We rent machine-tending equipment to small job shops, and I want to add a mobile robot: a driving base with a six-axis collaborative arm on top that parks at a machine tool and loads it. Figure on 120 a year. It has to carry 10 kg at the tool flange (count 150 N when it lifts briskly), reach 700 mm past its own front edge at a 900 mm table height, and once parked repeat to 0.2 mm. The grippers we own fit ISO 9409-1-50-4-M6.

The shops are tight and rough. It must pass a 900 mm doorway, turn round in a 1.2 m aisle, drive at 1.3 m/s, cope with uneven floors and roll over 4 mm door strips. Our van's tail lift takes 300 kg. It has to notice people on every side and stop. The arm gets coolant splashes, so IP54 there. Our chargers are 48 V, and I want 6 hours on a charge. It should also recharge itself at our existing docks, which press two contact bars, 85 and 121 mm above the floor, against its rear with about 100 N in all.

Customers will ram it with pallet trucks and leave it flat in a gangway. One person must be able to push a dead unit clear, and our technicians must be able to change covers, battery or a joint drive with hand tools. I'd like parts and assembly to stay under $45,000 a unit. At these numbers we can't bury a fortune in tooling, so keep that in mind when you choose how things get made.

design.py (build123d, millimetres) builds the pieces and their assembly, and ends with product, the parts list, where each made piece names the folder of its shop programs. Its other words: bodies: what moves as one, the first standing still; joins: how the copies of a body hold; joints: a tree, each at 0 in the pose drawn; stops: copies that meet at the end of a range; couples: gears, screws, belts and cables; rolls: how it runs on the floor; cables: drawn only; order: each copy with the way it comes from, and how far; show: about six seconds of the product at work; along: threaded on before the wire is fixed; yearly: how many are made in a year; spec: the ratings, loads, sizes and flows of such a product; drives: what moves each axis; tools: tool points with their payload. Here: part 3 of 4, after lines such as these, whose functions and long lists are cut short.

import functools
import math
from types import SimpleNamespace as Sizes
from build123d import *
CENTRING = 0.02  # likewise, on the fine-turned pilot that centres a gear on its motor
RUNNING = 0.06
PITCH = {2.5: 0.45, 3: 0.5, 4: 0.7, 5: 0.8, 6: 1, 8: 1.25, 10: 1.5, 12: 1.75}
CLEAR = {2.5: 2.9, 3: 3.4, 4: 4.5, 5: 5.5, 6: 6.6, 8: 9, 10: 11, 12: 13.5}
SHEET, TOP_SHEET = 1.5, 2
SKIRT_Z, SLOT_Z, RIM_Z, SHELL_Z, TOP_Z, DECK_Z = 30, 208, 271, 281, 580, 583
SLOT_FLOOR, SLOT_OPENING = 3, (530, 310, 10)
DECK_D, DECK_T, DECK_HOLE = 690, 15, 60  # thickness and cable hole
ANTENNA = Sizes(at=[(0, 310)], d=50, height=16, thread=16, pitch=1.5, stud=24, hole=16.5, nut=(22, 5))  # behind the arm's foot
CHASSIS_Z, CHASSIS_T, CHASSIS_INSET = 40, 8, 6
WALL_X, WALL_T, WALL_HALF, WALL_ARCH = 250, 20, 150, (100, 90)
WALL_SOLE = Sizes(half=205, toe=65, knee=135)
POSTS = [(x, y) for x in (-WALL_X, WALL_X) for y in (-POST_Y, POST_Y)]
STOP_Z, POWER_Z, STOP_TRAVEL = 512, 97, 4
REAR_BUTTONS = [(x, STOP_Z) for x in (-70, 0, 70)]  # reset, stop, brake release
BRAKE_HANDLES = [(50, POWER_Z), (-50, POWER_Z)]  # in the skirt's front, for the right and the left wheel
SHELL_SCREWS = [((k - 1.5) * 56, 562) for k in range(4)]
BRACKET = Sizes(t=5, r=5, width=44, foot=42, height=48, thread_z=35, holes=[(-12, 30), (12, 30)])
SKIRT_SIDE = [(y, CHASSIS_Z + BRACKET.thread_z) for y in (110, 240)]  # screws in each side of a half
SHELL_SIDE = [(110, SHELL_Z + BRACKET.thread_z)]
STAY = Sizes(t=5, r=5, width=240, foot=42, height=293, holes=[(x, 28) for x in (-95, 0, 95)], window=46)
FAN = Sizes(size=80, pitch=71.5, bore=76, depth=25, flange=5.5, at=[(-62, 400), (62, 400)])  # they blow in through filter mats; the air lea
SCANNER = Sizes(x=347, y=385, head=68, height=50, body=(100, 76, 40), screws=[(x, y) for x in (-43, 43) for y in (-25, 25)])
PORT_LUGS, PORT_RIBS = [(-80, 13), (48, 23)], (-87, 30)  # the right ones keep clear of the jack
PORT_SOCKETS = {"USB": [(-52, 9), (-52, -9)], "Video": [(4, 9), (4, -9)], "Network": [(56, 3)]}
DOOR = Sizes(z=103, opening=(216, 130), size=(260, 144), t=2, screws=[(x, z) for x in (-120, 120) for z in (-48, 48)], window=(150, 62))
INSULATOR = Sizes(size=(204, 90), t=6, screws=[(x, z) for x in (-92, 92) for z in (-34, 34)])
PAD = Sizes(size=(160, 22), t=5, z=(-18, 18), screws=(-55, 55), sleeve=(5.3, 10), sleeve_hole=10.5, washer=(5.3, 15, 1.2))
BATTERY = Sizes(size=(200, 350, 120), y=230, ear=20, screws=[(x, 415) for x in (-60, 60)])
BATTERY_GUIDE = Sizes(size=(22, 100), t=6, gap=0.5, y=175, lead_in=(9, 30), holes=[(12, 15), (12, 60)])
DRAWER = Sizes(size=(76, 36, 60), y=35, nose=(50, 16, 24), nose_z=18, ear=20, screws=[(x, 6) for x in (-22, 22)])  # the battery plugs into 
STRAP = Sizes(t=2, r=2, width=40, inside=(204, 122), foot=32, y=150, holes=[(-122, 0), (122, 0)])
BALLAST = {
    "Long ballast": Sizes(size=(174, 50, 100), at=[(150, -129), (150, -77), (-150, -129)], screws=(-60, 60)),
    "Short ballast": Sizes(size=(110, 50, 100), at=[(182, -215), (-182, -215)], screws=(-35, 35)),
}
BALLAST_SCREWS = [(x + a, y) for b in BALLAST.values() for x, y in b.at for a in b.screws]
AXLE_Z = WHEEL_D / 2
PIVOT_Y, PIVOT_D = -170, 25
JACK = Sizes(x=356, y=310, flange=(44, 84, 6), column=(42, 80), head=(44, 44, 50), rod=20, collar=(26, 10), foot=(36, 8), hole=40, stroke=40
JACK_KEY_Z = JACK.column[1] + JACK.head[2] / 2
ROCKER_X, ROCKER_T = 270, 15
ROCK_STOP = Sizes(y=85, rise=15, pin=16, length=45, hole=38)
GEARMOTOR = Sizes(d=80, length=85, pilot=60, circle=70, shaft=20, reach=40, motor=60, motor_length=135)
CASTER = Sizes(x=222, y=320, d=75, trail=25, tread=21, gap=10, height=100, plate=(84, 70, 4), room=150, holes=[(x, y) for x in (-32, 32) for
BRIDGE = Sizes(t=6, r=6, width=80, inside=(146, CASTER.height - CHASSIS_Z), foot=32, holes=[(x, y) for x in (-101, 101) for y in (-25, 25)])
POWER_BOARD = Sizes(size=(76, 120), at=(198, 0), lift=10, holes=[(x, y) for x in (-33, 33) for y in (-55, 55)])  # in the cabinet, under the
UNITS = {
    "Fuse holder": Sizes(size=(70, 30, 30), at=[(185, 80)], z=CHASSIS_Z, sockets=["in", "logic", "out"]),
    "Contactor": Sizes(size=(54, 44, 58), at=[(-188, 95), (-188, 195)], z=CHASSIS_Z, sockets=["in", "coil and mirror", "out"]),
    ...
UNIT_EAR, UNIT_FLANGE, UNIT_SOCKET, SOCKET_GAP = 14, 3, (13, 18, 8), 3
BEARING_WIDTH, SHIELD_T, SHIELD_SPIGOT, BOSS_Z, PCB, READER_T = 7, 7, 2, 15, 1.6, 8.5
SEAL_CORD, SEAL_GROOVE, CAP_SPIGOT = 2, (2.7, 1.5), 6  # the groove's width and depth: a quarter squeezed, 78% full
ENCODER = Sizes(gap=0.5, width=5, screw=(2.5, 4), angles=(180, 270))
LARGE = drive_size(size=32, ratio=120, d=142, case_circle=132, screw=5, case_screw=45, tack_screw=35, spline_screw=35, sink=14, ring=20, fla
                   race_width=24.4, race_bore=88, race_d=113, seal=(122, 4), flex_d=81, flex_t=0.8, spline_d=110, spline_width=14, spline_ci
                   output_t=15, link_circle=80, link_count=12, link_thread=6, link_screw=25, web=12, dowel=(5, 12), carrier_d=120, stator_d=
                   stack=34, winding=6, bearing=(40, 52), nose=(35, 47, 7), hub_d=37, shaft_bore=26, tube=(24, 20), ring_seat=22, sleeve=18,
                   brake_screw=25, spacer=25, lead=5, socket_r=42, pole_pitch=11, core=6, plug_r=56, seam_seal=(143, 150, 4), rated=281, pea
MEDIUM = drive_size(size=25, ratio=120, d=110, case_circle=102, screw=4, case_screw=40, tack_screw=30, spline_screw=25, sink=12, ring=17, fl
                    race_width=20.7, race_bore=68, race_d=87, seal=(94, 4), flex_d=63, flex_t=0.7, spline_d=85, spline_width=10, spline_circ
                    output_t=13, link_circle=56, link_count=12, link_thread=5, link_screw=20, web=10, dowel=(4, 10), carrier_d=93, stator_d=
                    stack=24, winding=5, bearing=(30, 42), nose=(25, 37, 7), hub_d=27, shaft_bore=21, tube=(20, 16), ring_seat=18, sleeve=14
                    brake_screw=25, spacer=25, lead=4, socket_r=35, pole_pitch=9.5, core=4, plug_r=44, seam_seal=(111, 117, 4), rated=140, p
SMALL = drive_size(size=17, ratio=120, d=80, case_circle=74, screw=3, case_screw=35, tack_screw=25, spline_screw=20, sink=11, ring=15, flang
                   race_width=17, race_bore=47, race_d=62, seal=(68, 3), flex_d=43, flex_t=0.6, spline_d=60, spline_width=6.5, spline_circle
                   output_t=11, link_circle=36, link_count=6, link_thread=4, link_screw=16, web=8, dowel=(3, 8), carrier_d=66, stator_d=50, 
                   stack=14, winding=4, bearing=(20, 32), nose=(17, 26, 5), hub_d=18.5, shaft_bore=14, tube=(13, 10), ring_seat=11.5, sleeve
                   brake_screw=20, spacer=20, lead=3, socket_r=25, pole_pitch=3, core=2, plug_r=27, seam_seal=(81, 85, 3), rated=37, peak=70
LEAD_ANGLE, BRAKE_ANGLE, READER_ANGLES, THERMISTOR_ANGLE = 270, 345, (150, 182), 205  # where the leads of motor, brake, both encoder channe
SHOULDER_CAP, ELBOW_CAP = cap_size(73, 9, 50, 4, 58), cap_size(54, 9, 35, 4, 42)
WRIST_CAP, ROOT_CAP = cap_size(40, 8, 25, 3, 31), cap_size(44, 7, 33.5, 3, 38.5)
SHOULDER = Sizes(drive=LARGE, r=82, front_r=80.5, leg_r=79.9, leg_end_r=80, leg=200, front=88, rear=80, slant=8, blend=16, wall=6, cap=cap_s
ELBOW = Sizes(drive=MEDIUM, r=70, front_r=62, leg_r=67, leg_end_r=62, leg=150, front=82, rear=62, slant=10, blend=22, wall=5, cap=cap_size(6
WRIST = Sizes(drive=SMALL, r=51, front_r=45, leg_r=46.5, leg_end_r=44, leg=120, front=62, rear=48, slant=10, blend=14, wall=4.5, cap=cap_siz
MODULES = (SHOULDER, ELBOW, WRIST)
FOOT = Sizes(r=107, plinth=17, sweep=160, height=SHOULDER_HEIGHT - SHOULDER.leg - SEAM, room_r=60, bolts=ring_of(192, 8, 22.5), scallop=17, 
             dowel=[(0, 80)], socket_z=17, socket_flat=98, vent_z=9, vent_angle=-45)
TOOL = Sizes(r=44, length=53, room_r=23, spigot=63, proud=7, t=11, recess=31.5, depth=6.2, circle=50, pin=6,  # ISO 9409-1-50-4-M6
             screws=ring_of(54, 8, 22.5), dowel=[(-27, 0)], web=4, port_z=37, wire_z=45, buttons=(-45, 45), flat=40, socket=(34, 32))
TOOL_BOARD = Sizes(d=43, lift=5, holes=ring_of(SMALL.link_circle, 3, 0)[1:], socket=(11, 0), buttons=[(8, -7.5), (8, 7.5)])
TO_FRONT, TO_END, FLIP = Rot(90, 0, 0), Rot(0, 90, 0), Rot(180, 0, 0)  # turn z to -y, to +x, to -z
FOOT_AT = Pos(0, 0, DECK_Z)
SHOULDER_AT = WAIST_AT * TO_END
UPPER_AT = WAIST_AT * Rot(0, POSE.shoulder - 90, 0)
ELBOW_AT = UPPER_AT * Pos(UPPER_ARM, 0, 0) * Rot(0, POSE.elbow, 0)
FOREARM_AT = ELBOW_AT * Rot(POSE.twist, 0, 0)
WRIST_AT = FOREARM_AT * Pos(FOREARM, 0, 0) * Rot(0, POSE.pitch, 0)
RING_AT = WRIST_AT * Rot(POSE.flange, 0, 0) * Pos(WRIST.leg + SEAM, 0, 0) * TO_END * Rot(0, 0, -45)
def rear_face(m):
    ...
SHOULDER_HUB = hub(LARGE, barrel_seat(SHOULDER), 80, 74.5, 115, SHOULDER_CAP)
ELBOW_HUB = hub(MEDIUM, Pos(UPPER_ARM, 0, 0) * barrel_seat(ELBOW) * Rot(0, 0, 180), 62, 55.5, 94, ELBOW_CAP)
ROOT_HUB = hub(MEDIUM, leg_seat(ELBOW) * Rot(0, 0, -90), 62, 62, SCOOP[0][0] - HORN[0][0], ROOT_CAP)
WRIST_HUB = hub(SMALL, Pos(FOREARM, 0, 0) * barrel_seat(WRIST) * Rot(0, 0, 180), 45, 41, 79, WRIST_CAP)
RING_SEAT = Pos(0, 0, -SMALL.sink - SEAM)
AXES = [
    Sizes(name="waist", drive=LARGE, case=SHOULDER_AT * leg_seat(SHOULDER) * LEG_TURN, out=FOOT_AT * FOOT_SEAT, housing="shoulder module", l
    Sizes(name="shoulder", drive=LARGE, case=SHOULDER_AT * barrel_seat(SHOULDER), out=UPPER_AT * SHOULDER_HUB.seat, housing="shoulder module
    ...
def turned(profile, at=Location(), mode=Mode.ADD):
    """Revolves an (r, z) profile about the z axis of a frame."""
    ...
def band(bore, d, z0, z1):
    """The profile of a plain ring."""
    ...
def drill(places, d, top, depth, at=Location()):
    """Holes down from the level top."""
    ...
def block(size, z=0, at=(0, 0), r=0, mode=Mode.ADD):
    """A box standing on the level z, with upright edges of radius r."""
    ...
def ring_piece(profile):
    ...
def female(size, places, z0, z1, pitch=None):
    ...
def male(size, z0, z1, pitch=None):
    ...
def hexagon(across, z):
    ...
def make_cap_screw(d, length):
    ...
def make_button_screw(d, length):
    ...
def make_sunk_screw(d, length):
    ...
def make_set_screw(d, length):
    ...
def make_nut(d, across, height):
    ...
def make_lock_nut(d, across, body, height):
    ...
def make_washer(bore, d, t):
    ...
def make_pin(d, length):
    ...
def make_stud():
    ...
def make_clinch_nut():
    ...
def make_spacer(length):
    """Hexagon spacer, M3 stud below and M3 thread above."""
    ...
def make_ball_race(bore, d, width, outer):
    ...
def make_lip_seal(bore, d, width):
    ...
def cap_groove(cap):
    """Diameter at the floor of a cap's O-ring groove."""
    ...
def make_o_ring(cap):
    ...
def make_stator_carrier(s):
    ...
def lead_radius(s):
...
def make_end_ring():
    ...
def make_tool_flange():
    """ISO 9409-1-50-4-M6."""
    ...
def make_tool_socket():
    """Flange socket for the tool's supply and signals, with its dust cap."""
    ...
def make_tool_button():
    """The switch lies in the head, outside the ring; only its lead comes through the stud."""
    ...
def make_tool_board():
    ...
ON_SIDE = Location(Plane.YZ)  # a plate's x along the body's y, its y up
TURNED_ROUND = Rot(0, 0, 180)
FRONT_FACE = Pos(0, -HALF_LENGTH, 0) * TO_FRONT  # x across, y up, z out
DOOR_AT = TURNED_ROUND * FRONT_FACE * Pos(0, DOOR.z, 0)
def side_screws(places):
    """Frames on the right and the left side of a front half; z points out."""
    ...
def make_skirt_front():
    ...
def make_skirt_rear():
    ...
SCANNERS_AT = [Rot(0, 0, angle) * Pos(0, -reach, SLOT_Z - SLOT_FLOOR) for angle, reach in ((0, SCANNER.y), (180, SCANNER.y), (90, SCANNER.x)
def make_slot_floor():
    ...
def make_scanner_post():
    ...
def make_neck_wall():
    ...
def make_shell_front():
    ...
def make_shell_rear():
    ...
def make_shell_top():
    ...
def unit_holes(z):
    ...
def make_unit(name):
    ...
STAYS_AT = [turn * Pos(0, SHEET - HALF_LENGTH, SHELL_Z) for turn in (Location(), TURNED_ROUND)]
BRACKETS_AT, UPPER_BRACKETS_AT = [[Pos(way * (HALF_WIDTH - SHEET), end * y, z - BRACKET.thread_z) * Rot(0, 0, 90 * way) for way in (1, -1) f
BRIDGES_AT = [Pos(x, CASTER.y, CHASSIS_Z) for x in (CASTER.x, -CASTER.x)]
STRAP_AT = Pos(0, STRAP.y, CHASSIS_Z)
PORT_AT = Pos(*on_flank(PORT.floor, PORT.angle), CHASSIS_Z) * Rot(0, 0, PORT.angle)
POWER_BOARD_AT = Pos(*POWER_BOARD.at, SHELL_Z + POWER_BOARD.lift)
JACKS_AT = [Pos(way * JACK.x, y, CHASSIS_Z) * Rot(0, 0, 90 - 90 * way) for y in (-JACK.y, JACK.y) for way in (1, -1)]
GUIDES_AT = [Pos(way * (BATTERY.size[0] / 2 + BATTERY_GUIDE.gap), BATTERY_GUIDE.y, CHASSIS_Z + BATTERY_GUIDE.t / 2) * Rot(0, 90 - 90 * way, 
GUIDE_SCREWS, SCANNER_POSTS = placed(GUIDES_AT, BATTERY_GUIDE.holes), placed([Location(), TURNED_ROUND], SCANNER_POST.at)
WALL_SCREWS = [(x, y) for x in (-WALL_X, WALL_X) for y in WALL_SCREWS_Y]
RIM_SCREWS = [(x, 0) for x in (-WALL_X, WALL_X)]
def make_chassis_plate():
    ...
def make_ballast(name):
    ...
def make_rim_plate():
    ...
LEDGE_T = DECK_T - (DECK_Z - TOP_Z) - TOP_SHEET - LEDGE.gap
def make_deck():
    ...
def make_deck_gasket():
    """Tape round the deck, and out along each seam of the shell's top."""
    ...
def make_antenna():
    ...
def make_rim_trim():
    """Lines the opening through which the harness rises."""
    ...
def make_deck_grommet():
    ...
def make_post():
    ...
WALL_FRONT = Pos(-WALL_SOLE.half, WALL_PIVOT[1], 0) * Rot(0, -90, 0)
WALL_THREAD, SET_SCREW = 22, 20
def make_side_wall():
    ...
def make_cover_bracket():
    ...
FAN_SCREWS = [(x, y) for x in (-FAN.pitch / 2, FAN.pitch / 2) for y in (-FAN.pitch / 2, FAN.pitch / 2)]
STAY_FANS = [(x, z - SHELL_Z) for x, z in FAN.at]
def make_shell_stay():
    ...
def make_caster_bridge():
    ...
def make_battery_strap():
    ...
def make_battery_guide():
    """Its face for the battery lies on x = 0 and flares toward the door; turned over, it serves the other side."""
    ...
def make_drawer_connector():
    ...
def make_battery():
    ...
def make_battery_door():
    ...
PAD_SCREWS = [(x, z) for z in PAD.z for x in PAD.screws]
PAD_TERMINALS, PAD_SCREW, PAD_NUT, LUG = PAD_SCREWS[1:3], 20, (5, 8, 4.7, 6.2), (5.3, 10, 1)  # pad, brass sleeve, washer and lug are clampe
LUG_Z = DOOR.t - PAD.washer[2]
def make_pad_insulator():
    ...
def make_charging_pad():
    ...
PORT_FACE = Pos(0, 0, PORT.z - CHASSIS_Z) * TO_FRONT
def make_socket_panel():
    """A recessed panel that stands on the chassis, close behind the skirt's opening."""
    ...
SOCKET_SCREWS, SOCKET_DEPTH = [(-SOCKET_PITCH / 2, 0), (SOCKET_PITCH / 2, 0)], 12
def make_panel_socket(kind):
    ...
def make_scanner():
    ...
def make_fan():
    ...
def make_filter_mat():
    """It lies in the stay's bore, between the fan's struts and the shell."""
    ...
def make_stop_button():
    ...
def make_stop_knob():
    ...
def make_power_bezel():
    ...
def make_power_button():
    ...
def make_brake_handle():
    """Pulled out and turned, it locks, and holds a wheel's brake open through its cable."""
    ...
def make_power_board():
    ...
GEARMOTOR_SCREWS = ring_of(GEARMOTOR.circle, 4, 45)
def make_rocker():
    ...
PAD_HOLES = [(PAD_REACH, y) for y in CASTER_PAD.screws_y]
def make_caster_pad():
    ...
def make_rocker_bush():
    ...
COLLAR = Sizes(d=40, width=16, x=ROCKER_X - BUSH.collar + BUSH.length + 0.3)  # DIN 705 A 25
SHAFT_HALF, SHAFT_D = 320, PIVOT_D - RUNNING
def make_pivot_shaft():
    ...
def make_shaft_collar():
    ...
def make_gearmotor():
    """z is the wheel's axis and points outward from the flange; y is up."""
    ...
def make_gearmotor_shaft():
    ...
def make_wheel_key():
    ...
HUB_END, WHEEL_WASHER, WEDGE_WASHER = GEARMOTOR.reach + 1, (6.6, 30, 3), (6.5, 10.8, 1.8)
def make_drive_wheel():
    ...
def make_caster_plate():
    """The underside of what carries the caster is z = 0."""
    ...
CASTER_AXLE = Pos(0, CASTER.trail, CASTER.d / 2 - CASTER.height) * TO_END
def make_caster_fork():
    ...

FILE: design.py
def make_caster_wheels():
    r, z0, z1 = CASTER.d / 2, CASTER.gap / 2, CASTER.gap / 2 + CASTER.tread
    with BuildPart() as wheels:
        turned([(0, 0), (5, 0), (5, z0), (r - 3, z0), (r, z0 + 3, -3), (r, z1 - 3), (r - 3, z1, -3), (r - 10, z1), (r - 12, z1 - 3), (0, z1 - 3)])
        mirror(about=Plane.XY)
    return wheels.part


JACK_COLLAR_Z, JACK_TOP = 12 + JACK.stroke, JACK.column[1] + JACK.head[2]


def make_jack():
    """It stands on the chassis at z = 0. The hexagon in its gear head faces outward, and winds it by hand."""
    with BuildPart() as jack:
        block(JACK.flange, r=5)
        turned(band(0, JACK.column[0], 0, JACK.column[1]))
        block(JACK.head, JACK.column[1], r=5)
        drill([(0, 0)], JACK.rod + RUNNING, JACK_COLLAR_Z, JACK_COLLAR_Z)
        drill([(0, 0)], JACK.collar[0] + RUNNING, JACK_COLLAR_Z + JACK.collar[1], JACK.stroke + JACK.collar[1])
        drill(JACK.screws, CLEAR[6], JACK.flange[2], JACK.flange[2])
        extrude(Pos(0, 0, JACK_KEY_Z) * TO_END * hexagon(JACK.key, JACK.head[0] / 2), amount=-8, mode=Mode.SUBTRACT)
    return jack.part


def make_jack_foot():
    """Drawn up, its sole is level with the skirt's edge."""
    sole, foot, rod, collar, top = SKIRT_Z - CHASSIS_Z, JACK.foot[0] / 2, JACK.rod / 2, JACK.collar[0] / 2, JACK_COLLAR_Z + JACK.collar[1]
    return ring_piece([(0, sole), (foot, sole, "c"), (foot, sole + JACK.foot[1], "c"), (rod, sole + JACK.foot[1]), (rod, JACK_COLLAR_Z), (collar, JACK_COLLAR_Z), (collar, top), (0, top)])


# ================================================================ places
WHEELS_AT = [Pos(ROCKER_X, 0, AXLE_Z) * ON_SIDE, TURNED_ROUND * Pos(ROCKER_X, 0, AXLE_Z) * ON_SIDE]  # right, left; z points outward
PIVOTS_AT = [Pos(0, PIVOT_Y, 0) * at for at in WHEELS_AT]
WALLS_AT = [Pos(x, 0, CHASSIS_Z) * ON_SIDE for x in (WALL_X, -WALL_X)]
ROCKERS_AT = [Pos(way * (ROCKER_X + ROCKER_T / 2), 0, AXLE_Z) * ON_SIDE for way in (1, -1)]
CASTERS_AT = [Pos(x, y, CASTER.height) for y in (-CASTER.y, CASTER.y) for x in (CASTER.x, -CASTER.x)]
PADS_AT = [CASTERS_AT[0], CASTERS_AT[1] * TURNED_ROUND]
COLLARS_AT = [at * Pos(0, 0, COLLAR.x - ROCKER_X) for at in PIVOTS_AT]
FANS_AT = [STAYS_AT[1] * TO_FRONT * Pos(x, z, -STAY.t) * Rot(0, 180, 0) for x, z in STAY_FANS]
STOP_AT, POWER_AT = FRONT_FACE * Pos(0, STOP_Z), FRONT_FACE * Pos(0, POWER_Z)
BRAKE_HANDLES_AT = [FRONT_FACE * Pos(x, z) for x, z in BRAKE_HANDLES]
RESET_AT, REAR_STOP_AT, RELEASE_AT = [TURNED_ROUND * FRONT_FACE * Pos(x, z) for x, z in REAR_BUTTONS]
SOCKETS_AT = {kind: [PORT_AT * PORT_FACE * Pos(x, z) for x, z in places] for kind, places in PORT_SOCKETS.items()}
TOOL_FLANGE_AT = RING_AT * Pos(0, 0, TOOL_SEAT_Z)
REAR_CAPS_AT = [at * rear_face(m) * Rot(0, 0, 45) for at, m in zip((SHOULDER_AT, ELBOW_AT, WRIST_AT), MODULES)]
CAPS = {"Shoulder cap": (SHOULDER_CAP, UPPER_AT * SHOULDER_HUB.cap_at), "Elbow cap": (ELBOW_CAP, UPPER_AT * ELBOW_HUB.cap_at),
        "Forearm cap": (ROOT_CAP, FOREARM_AT * ROOT_HUB.cap_at), "Wrist cap": (WRIST_CAP, FOREARM_AT * WRIST_HUB.cap_at),
        "Shoulder rear cap": (SHOULDER.cap, REAR_CAPS_AT[0]), "Elbow rear cap": (ELBOW.cap, REAR_CAPS_AT[1]), "Wrist rear cap": (WRIST.cap, REAR_CAPS_AT[2])}
CAP_SCREW = {4: 10, 3: 8}


def spread(piece, frames, places=((0, 0),), z=0, flip=False):
    """Copies at the places on each frame; flipped, a screw's head lies below."""
    return [at * Pos(x, y, z) * (FLIP if flip else Location()) * piece for at in frames for x, y in places]


def cases(s):
    return [a.case for a in AXES if a.drive is s]


def outputs(s):
    return [a.out for a in AXES if a.drive is s]


def units(name):
    return spread(make_unit(name), [Location()], UNITS[name].at, UNITS[name].z)


def capped(name):
    return CAPS[name][1] * make_cap(CAPS[name][0])


def cap_seal(name):
    return CAPS[name][1] * Pos(0, 0, -CAP_SPIGOT / 2) * make_o_ring(CAPS[name][0])


def cap_screws(size):
    return [copy for cap, at in CAPS.values() if cap.screw == size for copy in spread(make_cap_screw(size, CAP_SCREW[size]), [at], cap.holes, CAP_GRIP)]


def motor_bearings(s, outer):
    """The front and the rear bearing of each drive."""
    return spread(make_ball_race(*s.bearing, BEARING_WIDTH, outer), [at * Pos(0, 0, z) for at in cases(s) for z in (1, s.z_rear + SHIELD_SPIGOT - BEARING_WIDTH)])


def encoder_screws(s):
    """The motor ring's and the output ring's of each drive."""
    frames = [at * screw for at in cases(s) for ring in (motor_ring(s), output_ring(s)) for screw in set_screw_frames(ring)]
    return spread(make_set_screw(*ENCODER.screw), frames, z=ENCODER.screw[1] - CENTRING / 2)


FLOOR, ENDS = [Location()], [Location(), TURNED_ROUND]

if __name__ == "__main__":
    assembly = Compound(children=[
        Pos(0, 0, CHASSIS_Z - CHASSIS_T) * make_chassis_plate(),  # Chassis plate-1
        *spread(make_side_wall(), WALLS_AT),  # Side wall
        *spread(make_cap_screw(8, 20), FLOOR, WALL_SCREWS, CHASSIS_Z - CHASSIS_T, flip=True),  # Wall screw
        *spread(make_ballast("Long ballast"), FLOOR, BALLAST["Long ballast"].at, CHASSIS_Z),  # Long ballast
        *spread(make_ballast("Short ballast"), FLOOR, BALLAST["Short ballast"].at, CHASSIS_Z),  # Short ballast
        *spread(make_cap_screw(8, 20), FLOOR, BALLAST_SCREWS, CHASSIS_Z - CHASSIS_T, flip=True),  # Ballast screw
        Pos(0, PIVOT_Y, AXLE_Z) * ON_SIDE * make_pivot_shaft(),  # Pivot shaft-1
        *spread(make_set_screw(8, SET_SCREW), [at * WALL_FRONT for at in WALLS_AT], z=SET_SCREW + SHAFT_D / 2 - WALL_SOLE.half - PIVOT_Y),  # Shaft set screw
        *spread(make_shaft_collar(), COLLARS_AT),  # Shaft collar
        *spread(make_set_screw(8, 8), [at * Pos(0, 0, COLLAR.width / 2) * Rot(-90, 0, 0) for at in COLLARS_AT], z=SHAFT_D / 2 + 8),  # Collar set screw
        *spread(make_pin(ROCK_STOP.pin, ROCK_STOP.length), [Pos(0, ROCK_STOP.y, ROCK_STOP.rise) * at for at in WHEELS_AT], z=WALL_X - WALL_T / 2 - ROCKER_X),  # Stop pin
        *spread(make_rocker(), ROCKERS_AT),  # Rocker
        *spread(make_rocker_bush(), PIVOTS_AT),  # Rocker bush
        *spread(make_caster_pad(), PADS_AT),  # Caster pad
        *spread(make_cap_screw(8, 20), PADS_AT, PAD_HOLES, flip=True),  # Caster pad screw
        *spread(make_gearmotor(), WHEELS_AT),  # Wheel gearmotor
        *spread(make_gearmotor_shaft(), WHEELS_AT),  # Gearmotor shaft
        *spread(make_cap_screw(6, 25), WHEELS_AT, GEARMOTOR_SCREWS, ROCKER_T),  # Gearmotor screw
        *spread(make_wheel_key(), WHEELS_AT),  # Wheel key
        *spread(make_drive_wheel(), WHEELS_AT),  # Drive wheel
        *spread(make_washer(*WHEEL_WASHER), WHEELS_AT, z=HUB_END),  # Wheel washer
        *spread(make_washer(*WEDGE_WASHER), WHEELS_AT, z=HUB_END + WHEEL_WASHER[2]),  # Wheel lock washer
        *spread(make_cap_screw(6, 16), WHEELS_AT, z=HUB_END + WHEEL_WASHER[2] + WEDGE_WASHER[2]),  # Wheel screw
        *spread(make_caster_bridge(), BRIDGES_AT),  # Caster bridge
        *spread(make_cap_screw(6, 12), BRIDGES_AT, BRIDGE.holes, BRIDGE.t),  # Bridge screw
        *spread(make_caster_plate(), CASTERS_AT),  # Caster plate
        *spread(make_caster_fork(), CASTERS_AT),  # Caster fork
        *spread(make_caster_wheels(), [at * CASTER_AXLE for at in CASTERS_AT]),  # Caster wheels
        *spread(make_cap_screw(6, 10), CASTERS_AT, CASTER.holes, -CASTER.plate[2], flip=True),  # Caster screw
        *spread(make_jack(), JACKS_AT),  # Jack
        *spread(make_jack_foot(), JACKS_AT),  # Jack foot
        *spread(make_cap_screw(6, 12), JACKS_AT, JACK.screws, JACK.flange[2]),  # Jack screw
        *spread(make_battery_guide(), GUIDES_AT),  # Battery guide
        *spread(make_cap_screw(5, 12), FLOOR, GUIDE_SCREWS, CHASSIS_Z + BATTERY_GUIDE.t),  # Guide screw
        Pos(0, BATTERY.y, CHASSIS_Z) * make_battery(),  # Battery-1
        *spread(make_cap_screw(5, 10), FLOOR, BATTERY.screws, CHASSIS_Z + 3),  # Battery screw
        Pos(0, 0, CHASSIS_Z) * make_drawer_connector(),  # Battery connector-1
        *spread(make_cap_screw(5, 10), FLOOR, DRAWER.screws, CHASSIS_Z + 3),  # Connector screw
        STRAP_AT * make_battery_strap(),  # Battery strap-1
        *spread(make_cap_screw(5, 10), [STRAP_AT], STRAP.holes, STRAP.t),  # Strap screw
        *units("Fuse holder"),  # Fuse holder
        *units("Contactor"),  # Contactor
        *units("Precharge resistor"),  # Precharge resistor
        *units("Precharge relay"),  # Precharge relay
        *units("Charge relay"),  # Charge relay
        *units("Wheel driver"),  # Wheel driver
        *units("Jack driver"),  # Jack driver
        *units("Brake chopper"),  # Brake chopper
        *units("Arm fuse"),  # Arm fuse
        *units("Arm controller"),  # Arm controller
        *units("Computer"),  # Computer
        *units("Safety controller"),  # Safety controller
        *units("Safe relay"),  # Safe relay
        *units("Buffer"),  # Buffer
        *units("Radio"),  # Radio
        *units("Converter 24 V"),  # Converter 24 V
        *units("Converter 12 V"),  # Converter 12 V
        *spread(make_cap_screw(4, 10), FLOOR, unit_holes(CHASSIS_Z), CHASSIS_Z + UNIT_FLANGE),  # Base unit screw
        *spread(make_cap_screw(4, 12), FLOOR, unit_holes(SHELL_Z), SHELL_Z + UNIT_FLANGE),  # Cabinet unit screw
        *spread(make_spacer(POWER_BOARD.lift), [POWER_BOARD_AT], POWER_BOARD.holes, -POWER_BOARD.lift),  # Power board spacer
        POWER_BOARD_AT * make_power_board(),  # Power board-1
        *spread(make_cap_screw(3, 8), [POWER_BOARD_AT], POWER_BOARD.holes, PCB),  # Power board screw
        PORT_AT * make_socket_panel(),  # Socket panel-1
        *spread(make_cap_screw(5, 12), [PORT_AT], PORT_LUGS, 5),  # Panel screw
        *spread(make_panel_socket("USB"), SOCKETS_AT["USB"]),  # USB socket
        *spread(make_panel_socket("Video"), SOCKETS_AT["Video"]),  # Video socket
        *spread(make_panel_socket("Network"), SOCKETS_AT["Network"]),  # Network socket
        *spread(make_button_screw(3, 8), sum(SOCKETS_AT.values(), []), SOCKET_SCREWS),  # Socket screw
        *spread(make_cover_bracket(), BRACKETS_AT + UPPER_BRACKETS_AT),  # Cover bracket
        *spread(make_cap_screw(5, 12), BRACKETS_AT + UPPER_BRACKETS_AT, BRACKET.holes, BRACKET.t),  # Bracket screw
        Location() * make_skirt_front(),  # Skirt front-1
        TURNED_ROUND * make_skirt_rear(),  # Skirt rear-1
        *spread(make_scanner_post(), FLOOR, SCANNER_POSTS, CHASSIS_Z),  # Scanner post
        *spread(make_cap_screw(6, 20), FLOOR, SCANNER_POSTS, CHASSIS_Z - CHASSIS_T, flip=True),  # Scanner post screw
        *spread(make_slot_floor(), ENDS, z=SLOT_Z - SLOT_FLOOR),  # Slot floor
        *spread(make_sunk_screw(4, 12), FLOOR, SCANNER_POSTS, SLOT_Z),  # Slot floor screw
        *spread(make_neck_wall(), ENDS, z=SLOT_Z),  # Neck wall
        *spread(make_button_screw(5, 8), [end * side for end in ENDS for side in side_screws(SKIRT_SIDE)]),  # Skirt screw
        *spread(make_scanner(), SCANNERS_AT),  # Scanner
        *spread(make_cap_screw(4, 10), SCANNERS_AT, SCANNER.screws, SLOT_FLOOR),  # Scanner screw
        POWER_AT * make_power_bezel(),  # Power switch-1
        POWER_AT * make_power_button(),  # Power button-1
        *spread(make_brake_handle(), BRAKE_HANDLES_AT),  # Brake handle
        *spread(make_nut(22, 27, 4), [POWER_AT, STOP_AT, RESET_AT, REAR_STOP_AT, RELEASE_AT, *BRAKE_HANDLES_AT], z=-SHEET, flip=True),  # Button nut
        *spread(make_clinch_nut(), [DOOR_AT], DOOR.screws, -SHEET, flip=True),  # Door nut
        DOOR_AT * make_battery_door(),  # Battery door-1
        *spread(make_button_screw(4, 8), [DOOR_AT], DOOR.screws, DOOR.t),  # Door screw
        DOOR_AT * Pos(0, 0, DOOR.t) * make_pad_insulator(),  # Pad insulator-1
        *spread(make_button_screw(4, 16), [DOOR_AT], INSULATOR.screws, DOOR.t + INSULATOR.t),  # Insulator screw
        *spread(make_lock_nut(4, 7, 3.2, 5), [DOOR_AT], INSULATOR.screws, flip=True),  # Insulator nut
        *spread(make_charging_pad(), [DOOR_AT], [(0, z) for z in PAD.z], DOOR.t + INSULATOR.t),  # Charging pad
        *spread(make_sunk_screw(5, PAD_SCREW), [DOOR_AT], PAD_SCREWS, DOOR.t + INSULATOR.t + PAD.t),  # Pad screw
        *spread(make_washer(*PAD.sleeve, INSULATOR.t), [DOOR_AT], PAD_SCREWS, DOOR.t),  # Pad sleeve
        *spread(make_washer(*PAD.washer), [DOOR_AT], PAD_SCREWS, DOOR.t, flip=True),  # Pad washer
        *spread(make_lock_nut(*PAD_NUT), [DOOR_AT], PAD_SCREWS[::3], LUG_Z, flip=True),  # Pad nut
        *spread(make_washer(*LUG), [DOOR_AT], PAD_TERMINALS, LUG_Z, flip=True),  # Cable lug
        *spread(make_lock_nut(*PAD_NUT), [DOOR_AT], PAD_TERMINALS, LUG_Z - LUG[2], flip=True),  # Lug nut
        Pos(0, 0, RIM_Z) * make_rim_plate(),  # Rim plate-1
        *spread(make_cap_screw(10, 25), FLOOR, RIM_SCREWS, SHELL_Z),  # Rim screw
        Pos(0, 0, SHELL_Z) * make_rim_trim(),  # Rim trim-1
        *spread(make_stud(), FLOOR, POSTS, SHELL_Z + 21),  # Post stud
        *spread(make_post(), FLOOR, POSTS, SHELL_Z),  # Post
        *spread(make_shell_stay(), STAYS_AT),  # Shell stay
        *spread(make_cap_screw(5, 12), STAYS_AT, STAY.holes, STAY.t),  # Stay screw
        *spread(make_fan(), FANS_AT),  # Fan
        *spread(make_cap_screw(4, 10), FANS_AT, FAN_SCREWS, FAN.flange),  # Fan screw

        *spread(make_filter_mat(), FANS_AT, z=-STAY.t),  # Filter mat
        Location() * make_shell_front(),  # Shell front-1
        TURNED_ROUND * make_shell_rear(),  # Shell rear-1
        *spread(make_shell_top(), ENDS, z=TOP_Z - TOP_SHEET),  # Shell top
        *spread(make_button_screw(5, 8), [end * side for end in ENDS for side in side_screws(SHELL_SIDE)]),  # Shell side screw
        *spread(make_button_screw(5, 8), [end * FRONT_FACE for end in ENDS], SHELL_SCREWS),  # Shell screw
        *spread(make_stop_button(), [STOP_AT, REAR_STOP_AT]),  # Stop switch
        *spread(make_stop_knob(), [STOP_AT, REAR_STOP_AT]),  # Stop knob
        RESET_AT * make_power_bezel(),  # Reset switch-1
        RESET_AT * make_power_button(),  # Reset button-1
        RELEASE_AT * make_power_bezel(),  # Release switch-1
        RELEASE_AT * make_power_button(),  # Release button-1
        Pos(0, 0, DECK_Z - DECK_T) * make_deck(),  # Deck-1
        *spread(make_sunk_screw(12, 35), FLOOR, POSTS, DECK_Z),  # Deck screw
        Pos(0, 0, DECK_Z - DECK_T + LEDGE_T) * make_deck_gasket(),  # Deck gasket-1
        *spread(make_antenna(), FLOOR, ANTENNA.at, DECK_Z),  # Antenna
        *spread(make_nut(ANTENNA.thread, *ANTENNA.nut), FLOOR, ANTENNA.at, DECK_Z - DECK_T, flip=True),  # Antenna nut
        FOOT_AT * make_deck_grommet(),  # Deck grommet-1
        *spread(make_pin(6, 16), [FOOT_AT], FOOT.dowel, -9),  # Foot dowel
        FOOT_AT * make_foot(),  # Foot-1
        *spread(make_cap_screw(8, 25), [FOOT_AT], FOOT.bolts, FOOT.seat),  # Foot screw
        FOOT_AT * SOCKET_AT * make_pendant_socket(),  # Pendant socket-1
        FOOT_AT * VENT_AT * make_vent_plug(),  # Vent plug-1
        SHOULDER_AT * make_shoulder_housing(),  # Shoulder housing-1
        UPPER_AT * make_upper_arm(),  # Upper arm-1
        ELBOW_AT * make_elbow_housing(),  # Elbow housing-1
        FOREARM_AT * make_forearm(),  # Forearm-1
        WRIST_AT * make_wrist_housing(),  # Wrist housing-1
        RING_AT * make_end_ring(),  # End ring-1
        *spread(make_cap_screw(SMALL.link_thread, 12), [RING_AT], SMALL.link_holes, RING_FLOOR),  # Ring screw
        RING_AT * RING_SEAT * make_trunk_grip(),  # Trunk grip-1
        *spread(make_washer(3.2, 6, TOOL_BOARD.lift), [RING_AT], TOOL_BOARD.holes, RING_FLOOR),  # Tool board spacer
        RING_AT * Pos(0, 0, TOOL_BOARD_Z) * make_tool_board(),  # Tool board-1
        *spread(make_cap_screw(3, 10), [RING_AT], TOOL_BOARD.holes, TOOL_BOARD_Z + PCB),  # Tool board screw
        *spread(make_pin(*TOOL_DOWEL), [TOOL_FLANGE_AT], TOOL.dowel, -4.5),  # Tool flange dowel
        TOOL_FLANGE_AT * make_tool_flange(),  # Tool flange-1
        *spread(make_cap_screw(3, 12), [TOOL_FLANGE_AT], TOOL.screws, TOOL.t - 3.5),  # Tool flange screw
        RING_AT * TOOL_SOCKET_AT * make_tool_socket(),  # Tool socket-1
        *spread(make_cap_screw(2.5, 12), [RING_AT * TOOL_SOCKET_AT], TOOL_SOCKET_SCREWS, 8),  # Tool socket screw
        *spread(make_tool_button(), [RING_AT * at for at in TOOL_BUTTONS_AT]),  # Teach button
        capped("Shoulder cap"),  # Shoulder cap-1
        cap_seal("Shoulder cap"),  # Shoulder cap seal-1
        capped("Elbow cap"),  # Elbow cap-1
        cap_seal("Elbow cap"),  # Elbow cap seal-1
        capped("Forearm cap"),  # Forearm cap-1
        cap_seal("Forearm cap"),  # Forearm cap seal-1
        capped("Wrist cap"),  # Wrist cap-1
        cap_seal("Wrist cap"),  # Wrist cap seal-1
        capped("Shoulder rear cap"),  # Shoulder rear cap-1
        cap_seal("Shoulder rear cap"),  # Shoulder rear cap seal-1
        capped("Elbow rear cap"),  # Elbow rear cap-1
        cap_seal("Elbow rear cap"),  # Elbow rear cap seal-1
        capped("Wrist rear cap"),  # Wrist rear cap-1
        cap_seal("Wrist rear cap"),  # Wrist rear cap seal-1
        *cap_screws(4),  # Cap screw M4
        *cap_screws(3),  # Cap screw M3
        *spread(make_stator_carrier(LARGE), cases(LARGE)),  # Stator carrier 32
        *spread(make_stator(LARGE), cases(LARGE)),  # Stator 32
        *spread(make_rotor(LARGE), cases(LARGE)),  # Rotor 32
        *spread(make_rotor_shaft(LARGE), cases(LARGE)),  # Rotor shaft 32
        *spread(make_end_shield(LARGE), cases(LARGE)),  # End shield 32
        *spread(make_brake(LARGE), cases(LARGE)),  # Brake 32
        *spread(make_brake_disc(LARGE), cases(LARGE)),  # Brake disc 32
        *spread(make_brake_hub(LARGE), cases(LARGE)),  # Brake hub 32
        *spread(make_motor_encoder(LARGE), cases(LARGE)),  # Motor encoder 32
        *spread(make_encoder_reader(LARGE), cases(LARGE)),  # Encoder reader 32
        *spread(make_flexspline(LARGE), cases(LARGE)),  # Flexspline 32
        *spread(make_wave_generator(LARGE), cases(LARGE)),  # Wave generator 32
        *spread(make_outer_race(LARGE), cases(LARGE)),  # Output bearing outer 32
        *spread(make_inner_race(LARGE), outputs(LARGE)),  # Output bearing inner 32
        *spread(make_circular_spline(LARGE), outputs(LARGE)),  # Circular spline 32
        *spread(make_output_flange(LARGE), outputs(LARGE)),  # Output flange 32
        *spread(make_hollow_shaft(LARGE), outputs(LARGE)),  # Hollow shaft 32
        *spread(make_cable_sleeve(LARGE), outputs(LARGE)),  # Cable sleeve 32
        *spread(make_lead_sleeve(LARGE), [at * Rot(0, 0, LEAD_ANGLE) for at in cases(LARGE)], [(lead_radius(LARGE), 0)]),  # Lead sleeve 32
        *spread(make_output_encoder(LARGE), cases(LARGE)),  # Output encoder 32
        *encoder_screws(LARGE),  # Encoder set screw 32
        *spread(make_seam_seal(LARGE), outputs(LARGE)),  # Seam seal 32
        *motor_bearings(LARGE, outer=False),  # Motor bearing inner 32
        *motor_bearings(LARGE, outer=True),  # Motor bearing outer 32
        *spread(make_lip_seal(*LARGE.nose), outputs(LARGE), z=LARGE.z_pocket - LARGE.nose[2]),  # Nose seal 32
        *spread(make_lip_seal(*LARGE.bearing, 5), cases(LARGE), z=BOSS_Z, flip=True),  # Shaft seal 32
        *spread(make_lip_seal(LARGE.race_d, *LARGE.seal), cases(LARGE), z=LARGE.z_race - 1 - LARGE.seal[1]),  # Output seal 32
        *spread(make_drive_board(LARGE), cases(LARGE), z=LARGE.z_board, flip=True),  # Drive board 32
        *spread(make_spacer(LARGE.spacer), cases(LARGE), LARGE.spacer_holes, LARGE.z_shield, flip=True),  # Spacer 32
        *spread(make_cap_screw(3, 16), cases(LARGE), LARGE.spacer_holes, LARGE.z_board - PCB, flip=True),  # Board screw 32
        *spread(make_cap_screw(3, LARGE.brake_screw), cases(LARGE), LARGE.brake_holes, LARGE.z_hub + 0.5, flip=True),  # Brake screw 32
        *spread(make_cap_screw(LARGE.screw, LARGE.tack_screw), cases(LARGE), LARGE.tack_holes, LARGE.z_race - 1),  # Gear screw 32
        *spread(make_cap_screw(LARGE.screw, LARGE.case_screw), cases(LARGE), LARGE.case_holes, LARGE.z_race - 1),  # Drive screw 32
        *spread(make_cap_screw(LARGE.screw, LARGE.spline_screw), outputs(LARGE), LARGE.spline_holes, LARGE.z_out - LARGE.screw - 0.5),  # Spline screw 32
        *spread(make_cap_screw(LARGE.link_thread, LARGE.link_screw), outputs(LARGE), LARGE.link_holes, LARGE.z_out + LARGE.web),  # Link screw 32
        *spread(make_pin(*LARGE.dowel), outputs(LARGE), LARGE.dowel_hole, LARGE.z_out - 0.6 * LARGE.dowel[1]),  # Link dowel 32
        *spread(make_stator_carrier(MEDIUM), cases(MEDIUM)),  # Stator carrier 25
        *spread(make_stator(MEDIUM), cases(MEDIUM)),  # Stator 25
        *spread(make_rotor(MEDIUM), cases(MEDIUM)),  # Rotor 25
        *spread(make_rotor_shaft(MEDIUM), cases(MEDIUM)),  # Rotor shaft 25
        *spread(make_end_shield(MEDIUM), cases(MEDIUM)),  # End shield 25
        *spread(make_brake(MEDIUM), cases(MEDIUM)),  # Brake 25
        *spread(make_brake_disc(MEDIUM), cases(MEDIUM)),  # Brake disc 25
        *spread(make_brake_hub(MEDIUM), cases(MEDIUM)),  # Brake hub 25
        *spread(make_motor_encoder(MEDIUM), cases(MEDIUM)),  # Motor encoder 25
        *spread(make_encoder_reader(MEDIUM), cases(MEDIUM)),  # Encoder reader 25
        *spread(make_flexspline(MEDIUM), cases(MEDIUM)),  # Flexspline 25
        *spread(make_wave_generator(MEDIUM), cases(MEDIUM)),  # Wave generator 25
        *spread(make_outer_race(MEDIUM), cases(MEDIUM)),  # Output bearing outer 25
        *spread(make_inner_race(MEDIUM), outputs(MEDIUM)),  # Output bearing inner 25
        *spread(make_circular_spline(MEDIUM), outputs(MEDIUM)),  # Circular spline 25
        *spread(make_output_flange(MEDIUM), outputs(MEDIUM)),  # Output flange 25
        *spread(make_hollow_shaft(MEDIUM), outputs(MEDIUM)),  # Hollow shaft 25
        *spread(make_cable_sleeve(MEDIUM), outputs(MEDIUM)),  # Cable sleeve 25
        *spread(make_lead_sleeve(MEDIUM), [at * Rot(0, 0, LEAD_ANGLE) for at in cases(MEDIUM)], [(lead_radius(MEDIUM), 0)]),  # Lead sleeve 25
        *spread(make_output_encoder(MEDIUM), cases(MEDIUM)),  # Output encoder 25
        *encoder_screws(MEDIUM),  # Encoder set screw 25
        *spread(make_seam_seal(MEDIUM), outputs(MEDIUM)),  # Seam seal 25
        *motor_bearings(MEDIUM, outer=False),  # Motor bearing inner 25
        *motor_bearings(MEDIUM, outer=True),  # Motor bearing outer 25
        *spread(make_lip_seal(*MEDIUM.nose), outputs(MEDIUM), z=MEDIUM.z_pocket - MEDIUM.nose[2]),  # Nose seal 25
        *spread(make_lip_seal(*MEDIUM.bearing, 5), cases(MEDIUM), z=BOSS_Z, flip=True),  # Shaft seal 25
        *spread(make_lip_seal(MEDIUM.race_d, *MEDIUM.seal), cases(MEDIUM), z=MEDIUM.z_race - 1 - MEDIUM.seal[1]),  # Output seal 25
        *spread(make_drive_board(MEDIUM), cases(MEDIUM), z=MEDIUM.z_board, flip=True),  # Drive board 25
        *spread(make_spacer(MEDIUM.spacer), cases(MEDIUM), MEDIUM.spacer_holes, MEDIUM.z_shield, flip=True),  # Spacer 25
        *spread(make_cap_screw(3, 16), cases(MEDIUM), MEDIUM.spacer_holes, MEDIUM.z_board - PCB, flip=True),  # Board screw 25
        *spread(make_cap_screw(3, MEDIUM.brake_screw), cases(MEDIUM), MEDIUM.brake_holes, MEDIUM.z_hub + 0.5, flip=True),  # Brake screw 25
        *spread(make_cap_screw(MEDIUM.screw, MEDIUM.tack_screw), cases(MEDIUM), MEDIUM.tack_holes, MEDIUM.z_race - 1),  # Gear screw 25
        *spread(make_cap_screw(MEDIUM.screw, MEDIUM.case_screw), cases(MEDIUM), MEDIUM.case_holes, MEDIUM.z_race - 1),  # Drive screw 25
        *spread(make_cap_screw(MEDIUM.screw, MEDIUM.spline_screw), outputs(MEDIUM), MEDIUM.spline_holes, MEDIUM.z_out - MEDIUM.screw - 0.5),  # Spline screw 25
        *spread(make_cap_screw(MEDIUM.link_thread, MEDIUM.link_screw), outputs(MEDIUM), MEDIUM.link_holes, MEDIUM.z_out + MEDIUM.web),  # Link screw 25
        *spread(make_pin(*MEDIUM.dowel), outputs(MEDIUM), MEDIUM.dowel_hole, MEDIUM.z_out - 0.6 * MEDIUM.dowel[1]),  # Link dowel 25
        *spread(make_stator_carrier(SMALL), cases(SMALL)),  # Stator carrier 17
        *spread(make_stator(SMALL), cases(SMALL)),  # Stator 17
        *spread(make_rotor(SMALL), cases(SMALL)),  # Rotor 17
        *spread(make_rotor_shaft(SMALL), cases(SMALL)),  # Rotor shaft 17
        *spread(make_end_shield(SMALL), cases(SMALL)),  # End shield 17
        *spread(make_brake(SMALL), cases(SMALL)),  # Brake 17
        *spread(make_brake_disc(SMALL), cases(SMALL)),  # Brake disc 17
        *spread(make_brake_hub(SMALL), cases(SMALL)),  # Brake hub 17
        *spread(make_motor_encoder(SMALL), cases(SMALL)),  # Motor encoder 17
        *spread(make_encoder_reader(SMALL), cases(SMALL)),  # Encoder reader 17
        *spread(make_flexspline(SMALL), cases(SMALL)),  # Flexspline 17
        *spread(make_wave_generator(SMALL), cases(SMALL)),  # Wave generator 17
        *spread(make_outer_race(SMALL), cases(SMALL)),  # Output bearing outer 17
        *spread(make_inner_race(SMALL), outputs(SMALL)),  # Output bearing inner 17
        *spread(make_circular_spline(SMALL), outputs(SMALL)),  # Circular spline 17
        *spread(make_output_flange(SMALL), outputs(SMALL)),  # Output flange 17
        *spread(make_hollow_shaft(SMALL), outputs(SMALL)),  # Hollow shaft 17
        *spread(make_cable_sleeve(SMALL), outputs(SMALL)),  # Cable sleeve 17
        *spread(make_lead_sleeve(SMALL), [at * Rot(0, 0, LEAD_ANGLE) for at in cases(SMALL)], [(lead_radius(SMALL), 0)]),  # Lead sleeve 17
        *spread(make_output_encoder(SMALL), cases(SMALL)),  # Output encoder 17
        *encoder_screws(SMALL),  # Encoder set screw 17
        *spread(make_seam_seal(SMALL), outputs(SMALL)),  # Seam seal 17
        *motor_bearings(SMALL, outer=False),  # Motor bearing inner 17
        *motor_bearings(SMALL, outer=True),  # Motor bearing outer 17
        *spread(make_lip_seal(*SMALL.nose), outputs(SMALL), z=SMALL.z_pocket - SMALL.nose[2]),  # Nose seal 17
        *spread(make_lip_seal(*SMALL.bearing, 5), cases(SMALL), z=BOSS_Z, flip=True),  # Shaft seal 17
        *spread(make_lip_seal(SMALL.race_d, *SMALL.seal), cases(SMALL), z=SMALL.z_race - 1 - SMALL.seal[1]),  # Output seal 17
        *spread(make_drive_board(SMALL), cases(SMALL), z=SMALL.z_board, flip=True),  # Drive board 17
        *spread(make_spacer(SMALL.spacer), cases(SMALL), SMALL.spacer_holes, SMALL.z_shield, flip=True),  # Spacer 17
        *spread(make_cap_screw(3, 16), cases(SMALL), SMALL.spacer_holes, SMALL.z_board - PCB, flip=True),  # Board screw 17
        *spread(make_cap_screw(3, SMALL.brake_screw), cases(SMALL), SMALL.brake_holes, SMALL.z_hub + 0.5, flip=True),  # Brake screw 17
        *spread(make_cap_screw(SMALL.screw, SMALL.tack_screw), cases(SMALL), SMALL.tack_holes, SMALL.z_race - 1),  # Gear screw 17
        *spread(make_cap_screw(SMALL.screw, SMALL.case_screw), cases(SMALL), SMALL.case_holes, SMALL.z_race - 1),  # Drive screw 17
        *spread(make_cap_screw(SMALL.screw, SMALL.spline_screw), outputs(SMALL), SMALL.spline_holes, SMALL.z_out - SMALL.screw - 0.5),  # Spline screw 17
        *spread(make_cap_screw(SMALL.link_thread, SMALL.link_screw), outputs(SMALL)[:1], SMALL.link_holes, SMALL.z_out + SMALL.web),  # Link screw 17
        *spread(make_pin(*SMALL.dowel), outputs(SMALL), SMALL.dowel_hole, SMALL.z_out - 0.6 * SMALL.dowel[1]),  # Link dowel 17
    ])


# ================================================================ parts list
def made(name, material, finish, **more):
    return {name: {"folder": name.lower().replace(" ", "_"), "material": material, "finish": finish, **more}}


def bought(name, what, finish=None, grams=None, **more):
    return {name: {"bought": what, **({"finish": finish} if finish else {}), **({"grams": grams} if grams else {}), **more}}


def copies(name, count, first=1):
    return [f"{name}-{k}" for k in range(first, first + count)]


def share(name, k, count=1):
    """The copies of a piece that belong to the k-th of several like units."""
    return copies(name, count, k * count + 1)


def where(at, x=0, y=0, z=0):
    return [round(v, 3) for v in (at * Pos(x, y, z)).position]


def way_of(at, x=0, y=0, z=1):
    return [round(v, 6) for v in (at * Pos(x, y, z)).position - at.position]


STEEL, SHEET_STEEL, BAR, CASTING = "mild steel S235", "steel DC01", "aluminium 6061-T6", "aluminium A356"
ARM_GREY, CAP_GREY, SKIRT_GREY, WHITE = "#bdbdbd paint", "#6e7276 paint", "#686a6d paint", "#f6f6f6 paint"
GEARMOTOR_NAME = "servo gearmotor 48 V 400 W with brake and encoder, planetary gearbox 15:1, hand release of the brake by cable"
CASTER_NAME = "twin-wheel swivel caster 75 mm, polyurethane, 150 kg"
STOP_NAME = "emergency stop button 22 mm, two opening contacts, latching"
POWER_NAME = "lit push-button switch 22 mm, latching, 48 V 5 A"
RESET_NAME, RELEASE_NAME = "push-button switch 22 mm, blue, momentary, 24 V", "push-button switch 22 mm, black, hold to run, two contacts, 24 V"
JACK_NAME = "electric parking jack, linear actuator 24 V 48 W, 1.2 kN, stroke 40, self-locking, with rubber foot, end switches and hand drive"
BALL_BEARINGS = {(20, 32): "BEARING 6804", (30, 42): "sealed ball bearing 6806-2RS 30x42x7", (40, 52): "sealed ball bearing 6808-2RS 40x52x7"}
MOTORS = {32: ("48 V 1000 W, 3.9 N m", 1130, 430), 25: ("48 V 600 W, 1.6 N m", 460, 140), 17: ("48 V 170 W, 0.45 N m", 110, 30)}
# Through their gears the brakes give 436, 194 and 61 N m: under the gears' repeated peak, and 1.5 times the moment of the stretched, loaded arm or more.
# Their coils are cleared at 100 V, so they grip in about 0.02 s, in which that arm sinks 1.3.
BRAKES = {32: ("48 V 12 W, 3.6 N m", 560, 65), 25: ("48 V 8 W, 1.6 N m", 310, 30), 17: ("48 V 5 W, 0.5 N m", 100, 10)}


def ring_threads(ring):
    size = ENCODER.screw[0]
    return [{"male": False, "d": size, "pitch": PITCH[size], "from": where(at, z=(ring.d - ring.bore) / 2), "to": where(at)} for at in set_screw_frames(ring)]


def drive_pieces(s):
    n = s.size
    gear = f"strain wave gear set, hat type, size {n}, {s.ratio}:1"
    race = f"crossed roller bearing {s.race_bore}x{s.d}x{s.race_width}"
    motor, brake = f"frameless brushless motor {s.stator_d}x{s.stack}, {MOTORS[n][0]}, with thermistor", f"spring-applied disc brake {BRAKES[n][0]}"
    return {
        **made(f"Stator carrier {n}", BAR, "aluminium"), **made(f"End shield {n}", BAR, "aluminium"), **made(f"Output flange {n}", "aluminium 7075-T6", "aluminium"),
        **made(f"Rotor shaft {n}", "alloy steel 42CrMo4", "steel"), **made(f"Hollow shaft {n}", "stainless steel 304", "stainless steel"), **made(f"Drive board {n}", "FR4", "green plastic"),
        **bought(f"Stator {n}", motor, "copper", MOTORS[n][1]), **bought(f"Rotor {n}", motor, "blackened steel", MOTORS[n][2]),
        **bought(f"Brake {n}", brake, "zinc steel", BRAKES[n][1]), **bought(f"Brake disc {n}", brake, "blackened steel", BRAKES[n][2]), **bought(f"Brake hub {n}", brake, "steel", material="steel"),
        **bought(f"Motor encoder {n}", "magnetic encoder ring on a hub, 17 bit", "black plastic", s.nose[0] // 2, threads=ring_threads(motor_ring(s))),
        **bought(f"Output encoder {n}", "magnetic encoder ring on a hub, 19 bit absolute", "black plastic", s.nose[0] // 4, threads=ring_threads(output_ring(s))),
        **bought(f"Encoder set screw {n}", "set screw with brass tip M{}x{}".format(*ENCODER.screw), "stainless steel", threads=male(ENCODER.screw[0], 0, -ENCODER.screw[1])),
        **bought(f"Encoder reader {n}", "two separate reading heads for two encoder rings, with battery-free turn counter and guide bush, 3.3 V", "black plastic", s.size // 2),
        **bought(f"Seam seal {n}", "axial lip seal {}x{}x{}".format(*s.seam_seal), "black rubber", material="rubber NBR"),
        **bought(f"Flexspline {n}", gear, "steel", material="steel"), **bought(f"Circular spline {n}", gear, "blackened steel", material="steel"), **bought(f"Wave generator {n}", gear, "steel", material="steel"),
        **bought(f"Output bearing outer {n}", race, "steel", material="steel"),
        **bought(f"Output bearing inner {n}", race, "steel", material="steel", threads=female(s.screw, s.spline_holes, s.z_race, s.z_race - 0.75 * s.race_width + 1)),
        **bought(f"Motor bearing inner {n}", BALL_BEARINGS[s.bearing], "steel"), **bought(f"Motor bearing outer {n}", BALL_BEARINGS[s.bearing], "steel"),
        **bought(f"Nose seal {n}", "rotary lip seal {}x{}x{}".format(*s.nose), "black rubber", material="rubber NBR"),
        **bought(f"Shaft seal {n}", f"rotary lip seal {s.bearing[0]}x{s.bearing[1]}x5", "black rubber", material="rubber NBR"),
        **bought(f"Output seal {n}", f"rotary lip seal {s.race_d}x{s.seal[0]}x{s.seal[1]}", "black rubber", material="rubber NBR"),
        **bought(f"Cable sleeve {n}", f"nylon tube {s.tube[1]}x{s.sleeve}", "white plastic", material="PA12"), **bought(f"Lead sleeve {n}", f"sleeving {s.lead + 3}x{s.lead + 1.5}", "black plastic", material="PVC"),
        **bought(f"Spacer {n}", f"hexagon spacer M3 x {s.spacer}, male and female", "brass", threads=male(3, 0, -12) + female(3, [(0, 0)], s.spacer, s.spacer - 8)),
        **bought(f"Board screw {n}", "ISO4762 M3x16"), **bought(f"Brake screw {n}", f"ISO4762 M3x{s.brake_screw}"), **bought(f"Gear screw {n}", f"ISO4762 M{s.screw}x{s.tack_screw}"),
        **bought(f"Drive screw {n}", f"ISO4762 M{s.screw}x{s.case_screw}"), **bought(f"Spline screw {n}", f"ISO4762 M{s.screw}x{s.spline_screw}"),
        **bought(f"Link screw {n}", f"ISO4762 M{s.link_thread}x{s.link_screw}"), **bought(f"Link dowel {n}", f"ISO2338 {s.dowel[0]}x{s.dowel[1]}"),
    }


# Cap screws are class 12.9. Screws in metal are set with thread locker, which also seals the output flanges' through threads and is not listed as a join; nor is the film of sealant under the foot and the tool flange
STANDARD = {
    "Wall screw": "ISO4762 M8x20", "Ballast screw": "ISO4762 M8x20", "Shaft set screw": f"ISO4026 M8x{SET_SCREW}", "Collar set screw": "ISO4026 M8x8", "Stop pin": f"ISO2338 {ROCK_STOP.pin}x{ROCK_STOP.length}", "Caster pad screw": "ISO4762 M8x20",
    "Gearmotor screw": "ISO4762 M6x25", "Wheel screw": "ISO4762 M6x16", "Bridge screw": "ISO4762 M6x12", "Caster screw": "ISO4762 M6x10", "Connector screw": "ISO4762 M5x10", "Battery screw": "ISO4762 M5x10",
    "Strap screw": "ISO4762 M5x10", "Base unit screw": "ISO4762 M4x10", "Cabinet unit screw": "ISO4762 M4x12", "Power board screw": "ISO4762 M3x8", "Panel screw": "ISO4762 M5x12",
    "Socket screw": "ISO7380 M3x8", "Bracket screw": "ISO4762 M5x12", "Skirt screw": "ISO7380 M5x8", "Scanner screw": "ISO4762 M4x10", "Door nut": "CLINCH M4", "Door screw": "ISO7380 M4x8",
    "Insulator screw": "ISO7380 M4x16", "Insulator nut": "ISO10511 M4", "Pad screw": f"ISO10642 M5x{PAD_SCREW}", "Pad nut": "ISO7040 M5", "Lug nut": "ISO7040 M5", "Rim screw": "ISO4762 M10x25", "Post stud": "ROD M12x50",
    "Stay screw": "ISO4762 M5x12", "Fan screw": "ISO4762 M4x10", "Shell screw": "ISO7380 M5x8", "Deck screw": "ISO10642 M12x35", "Foot dowel": "ISO2338 6x16", "Foot screw": "ISO4762 M8x25",
    "Jack screw": "ISO4762 M6x12", "Guide screw": "ISO4762 M5x12", "Scanner post screw": "ISO4762 M6x20", "Slot floor screw": "ISO10642 M4x12",
    "Shell side screw": "ISO7380 M5x8", "Ring screw": "ISO4762 M4x12", "Tool board screw": "ISO4762 M3x10", "Tool flange dowel": "ISO2338 3x8",
    "Tool flange screw": "ISO4762 M3x12", "Tool socket screw": "ISO4762 M2.5x12", "Cap screw M4": f"ISO4762 M4x{CAP_SCREW[4]}", "Cap screw M3": f"ISO4762 M3x{CAP_SCREW[3]}",
}
BRIGHT_SCREWS = ("Shell screw", "Shell side screw", "Deck screw", "Socket screw")
PIECES = {
    **made("Chassis plate", STEEL, "black paint"), **made("Side wall", STEEL, "zinc steel"), **made("Pivot shaft", "steel C45", "steel"), **made("Rocker", STEEL, "zinc steel"),
    **made("Rocker bush", "phosphor bronze", "bronze"), **made("Caster pad", STEEL, "zinc steel"), **made("Caster bridge", STEEL, "zinc steel"), **made("Battery strap", SHEET_STEEL, "zinc steel"),
    **made("Power board", "FR4", "green plastic"), **made("Tool board", "FR4", "green plastic"), **made("Socket panel", "PA12", "#dcdcdc plastic"), **made("Cover bracket", STEEL, "zinc steel"),
    **made("Skirt front", SHEET_STEEL, SKIRT_GREY), **made("Skirt rear", SHEET_STEEL, SKIRT_GREY), **made("Slot floor", SHEET_STEEL, SKIRT_GREY), **made("Neck wall", SHEET_STEEL, SKIRT_GREY),
    **made("Battery door", SHEET_STEEL, SKIRT_GREY), **made("Pad insulator", "acetal (POM)", "black plastic"), **made("Charging pad", "copper", "nickel"),
    **made("Rim plate", BAR, SKIRT_GREY), **made("Post", BAR, "aluminium"), **made("Shell stay", STEEL, "zinc steel"),
    **made("Shell front", SHEET_STEEL, WHITE), **made("Shell rear", SHEET_STEEL, WHITE), **made("Shell top", SHEET_STEEL, WHITE), **made("Deck", BAR, "#a8a8a8 paint"),
    **made("Foot", BAR, ARM_GREY), **made("Shoulder housing", CASTING, ARM_GREY), **made("Upper arm", CASTING, ARM_GREY), **made("Elbow housing", CASTING, ARM_GREY),
    **made("Forearm", CASTING, ARM_GREY), **made("Wrist housing", CASTING, ARM_GREY), **made("End ring", BAR, "#4b4f52 paint"), **made("Tool flange", BAR, "black anodised"),
    **{k: v for name in CAPS for k, v in made(name, BAR, ARM_GREY if name.startswith(("Wrist", "Forearm")) else CAP_GREY).items()},
    **{f"{name} seal": {"bought": f"ORING {cap_groove(cap):g}x{SEAL_CORD}", "material": "rubber NBR"} for name, (cap, at) in CAPS.items()},
    **made("Scanner post", BAR, "aluminium"), **made("Battery guide", "acetal (POM)", "black plastic"),
    **made("Long ballast", STEEL, "black paint"), **made("Short ballast", STEEL, "black paint"),
    **{k: v for name, what in STANDARD.items() for k, v in bought(name, what, "zinc steel" if name in BRIGHT_SCREWS else None).items()},
    **bought("Shaft collar", "shaft collar DIN 705 A 25", "zinc steel", threads=[{"male": False, "d": 8, "pitch": 1.25, "from": [0, COLLAR.d / 2, COLLAR.width / 2], "to": [0, PIVOT_D / 2 - 0.5, COLLAR.width / 2]}]),
    **bought("Wheel gearmotor", GEARMOTOR_NAME, "black paint", 3700, threads=female(6, GEARMOTOR_SCREWS, 0, -14)),
    **bought("Gearmotor shaft", GEARMOTOR_NAME, "steel", 280, threads=female(6, [(0, 0)], GEARMOTOR.reach, GEARMOTOR.reach - 16)),
    **bought("Wheel key", "parallel key DIN 6885 A 6x6x28", "steel"), **bought("Wheel washer", "shaft-end washer 6.6x30x3", "zinc steel"), **bought("Wheel lock washer", "wedge lock washer pair 6.5x10.8x1.8", "zinc steel"),
    **bought("Drive wheel", "drive wheel 150x40, polyurethane on cast iron, bore 20 with keyway", "#b8962e plastic", 1900),
    **bought("Caster plate", CASTER_NAME, "zinc steel", 260), **bought("Caster fork", CASTER_NAME, "zinc steel", 230), **bought("Caster wheels", CASTER_NAME, "#b8962e plastic", 380),
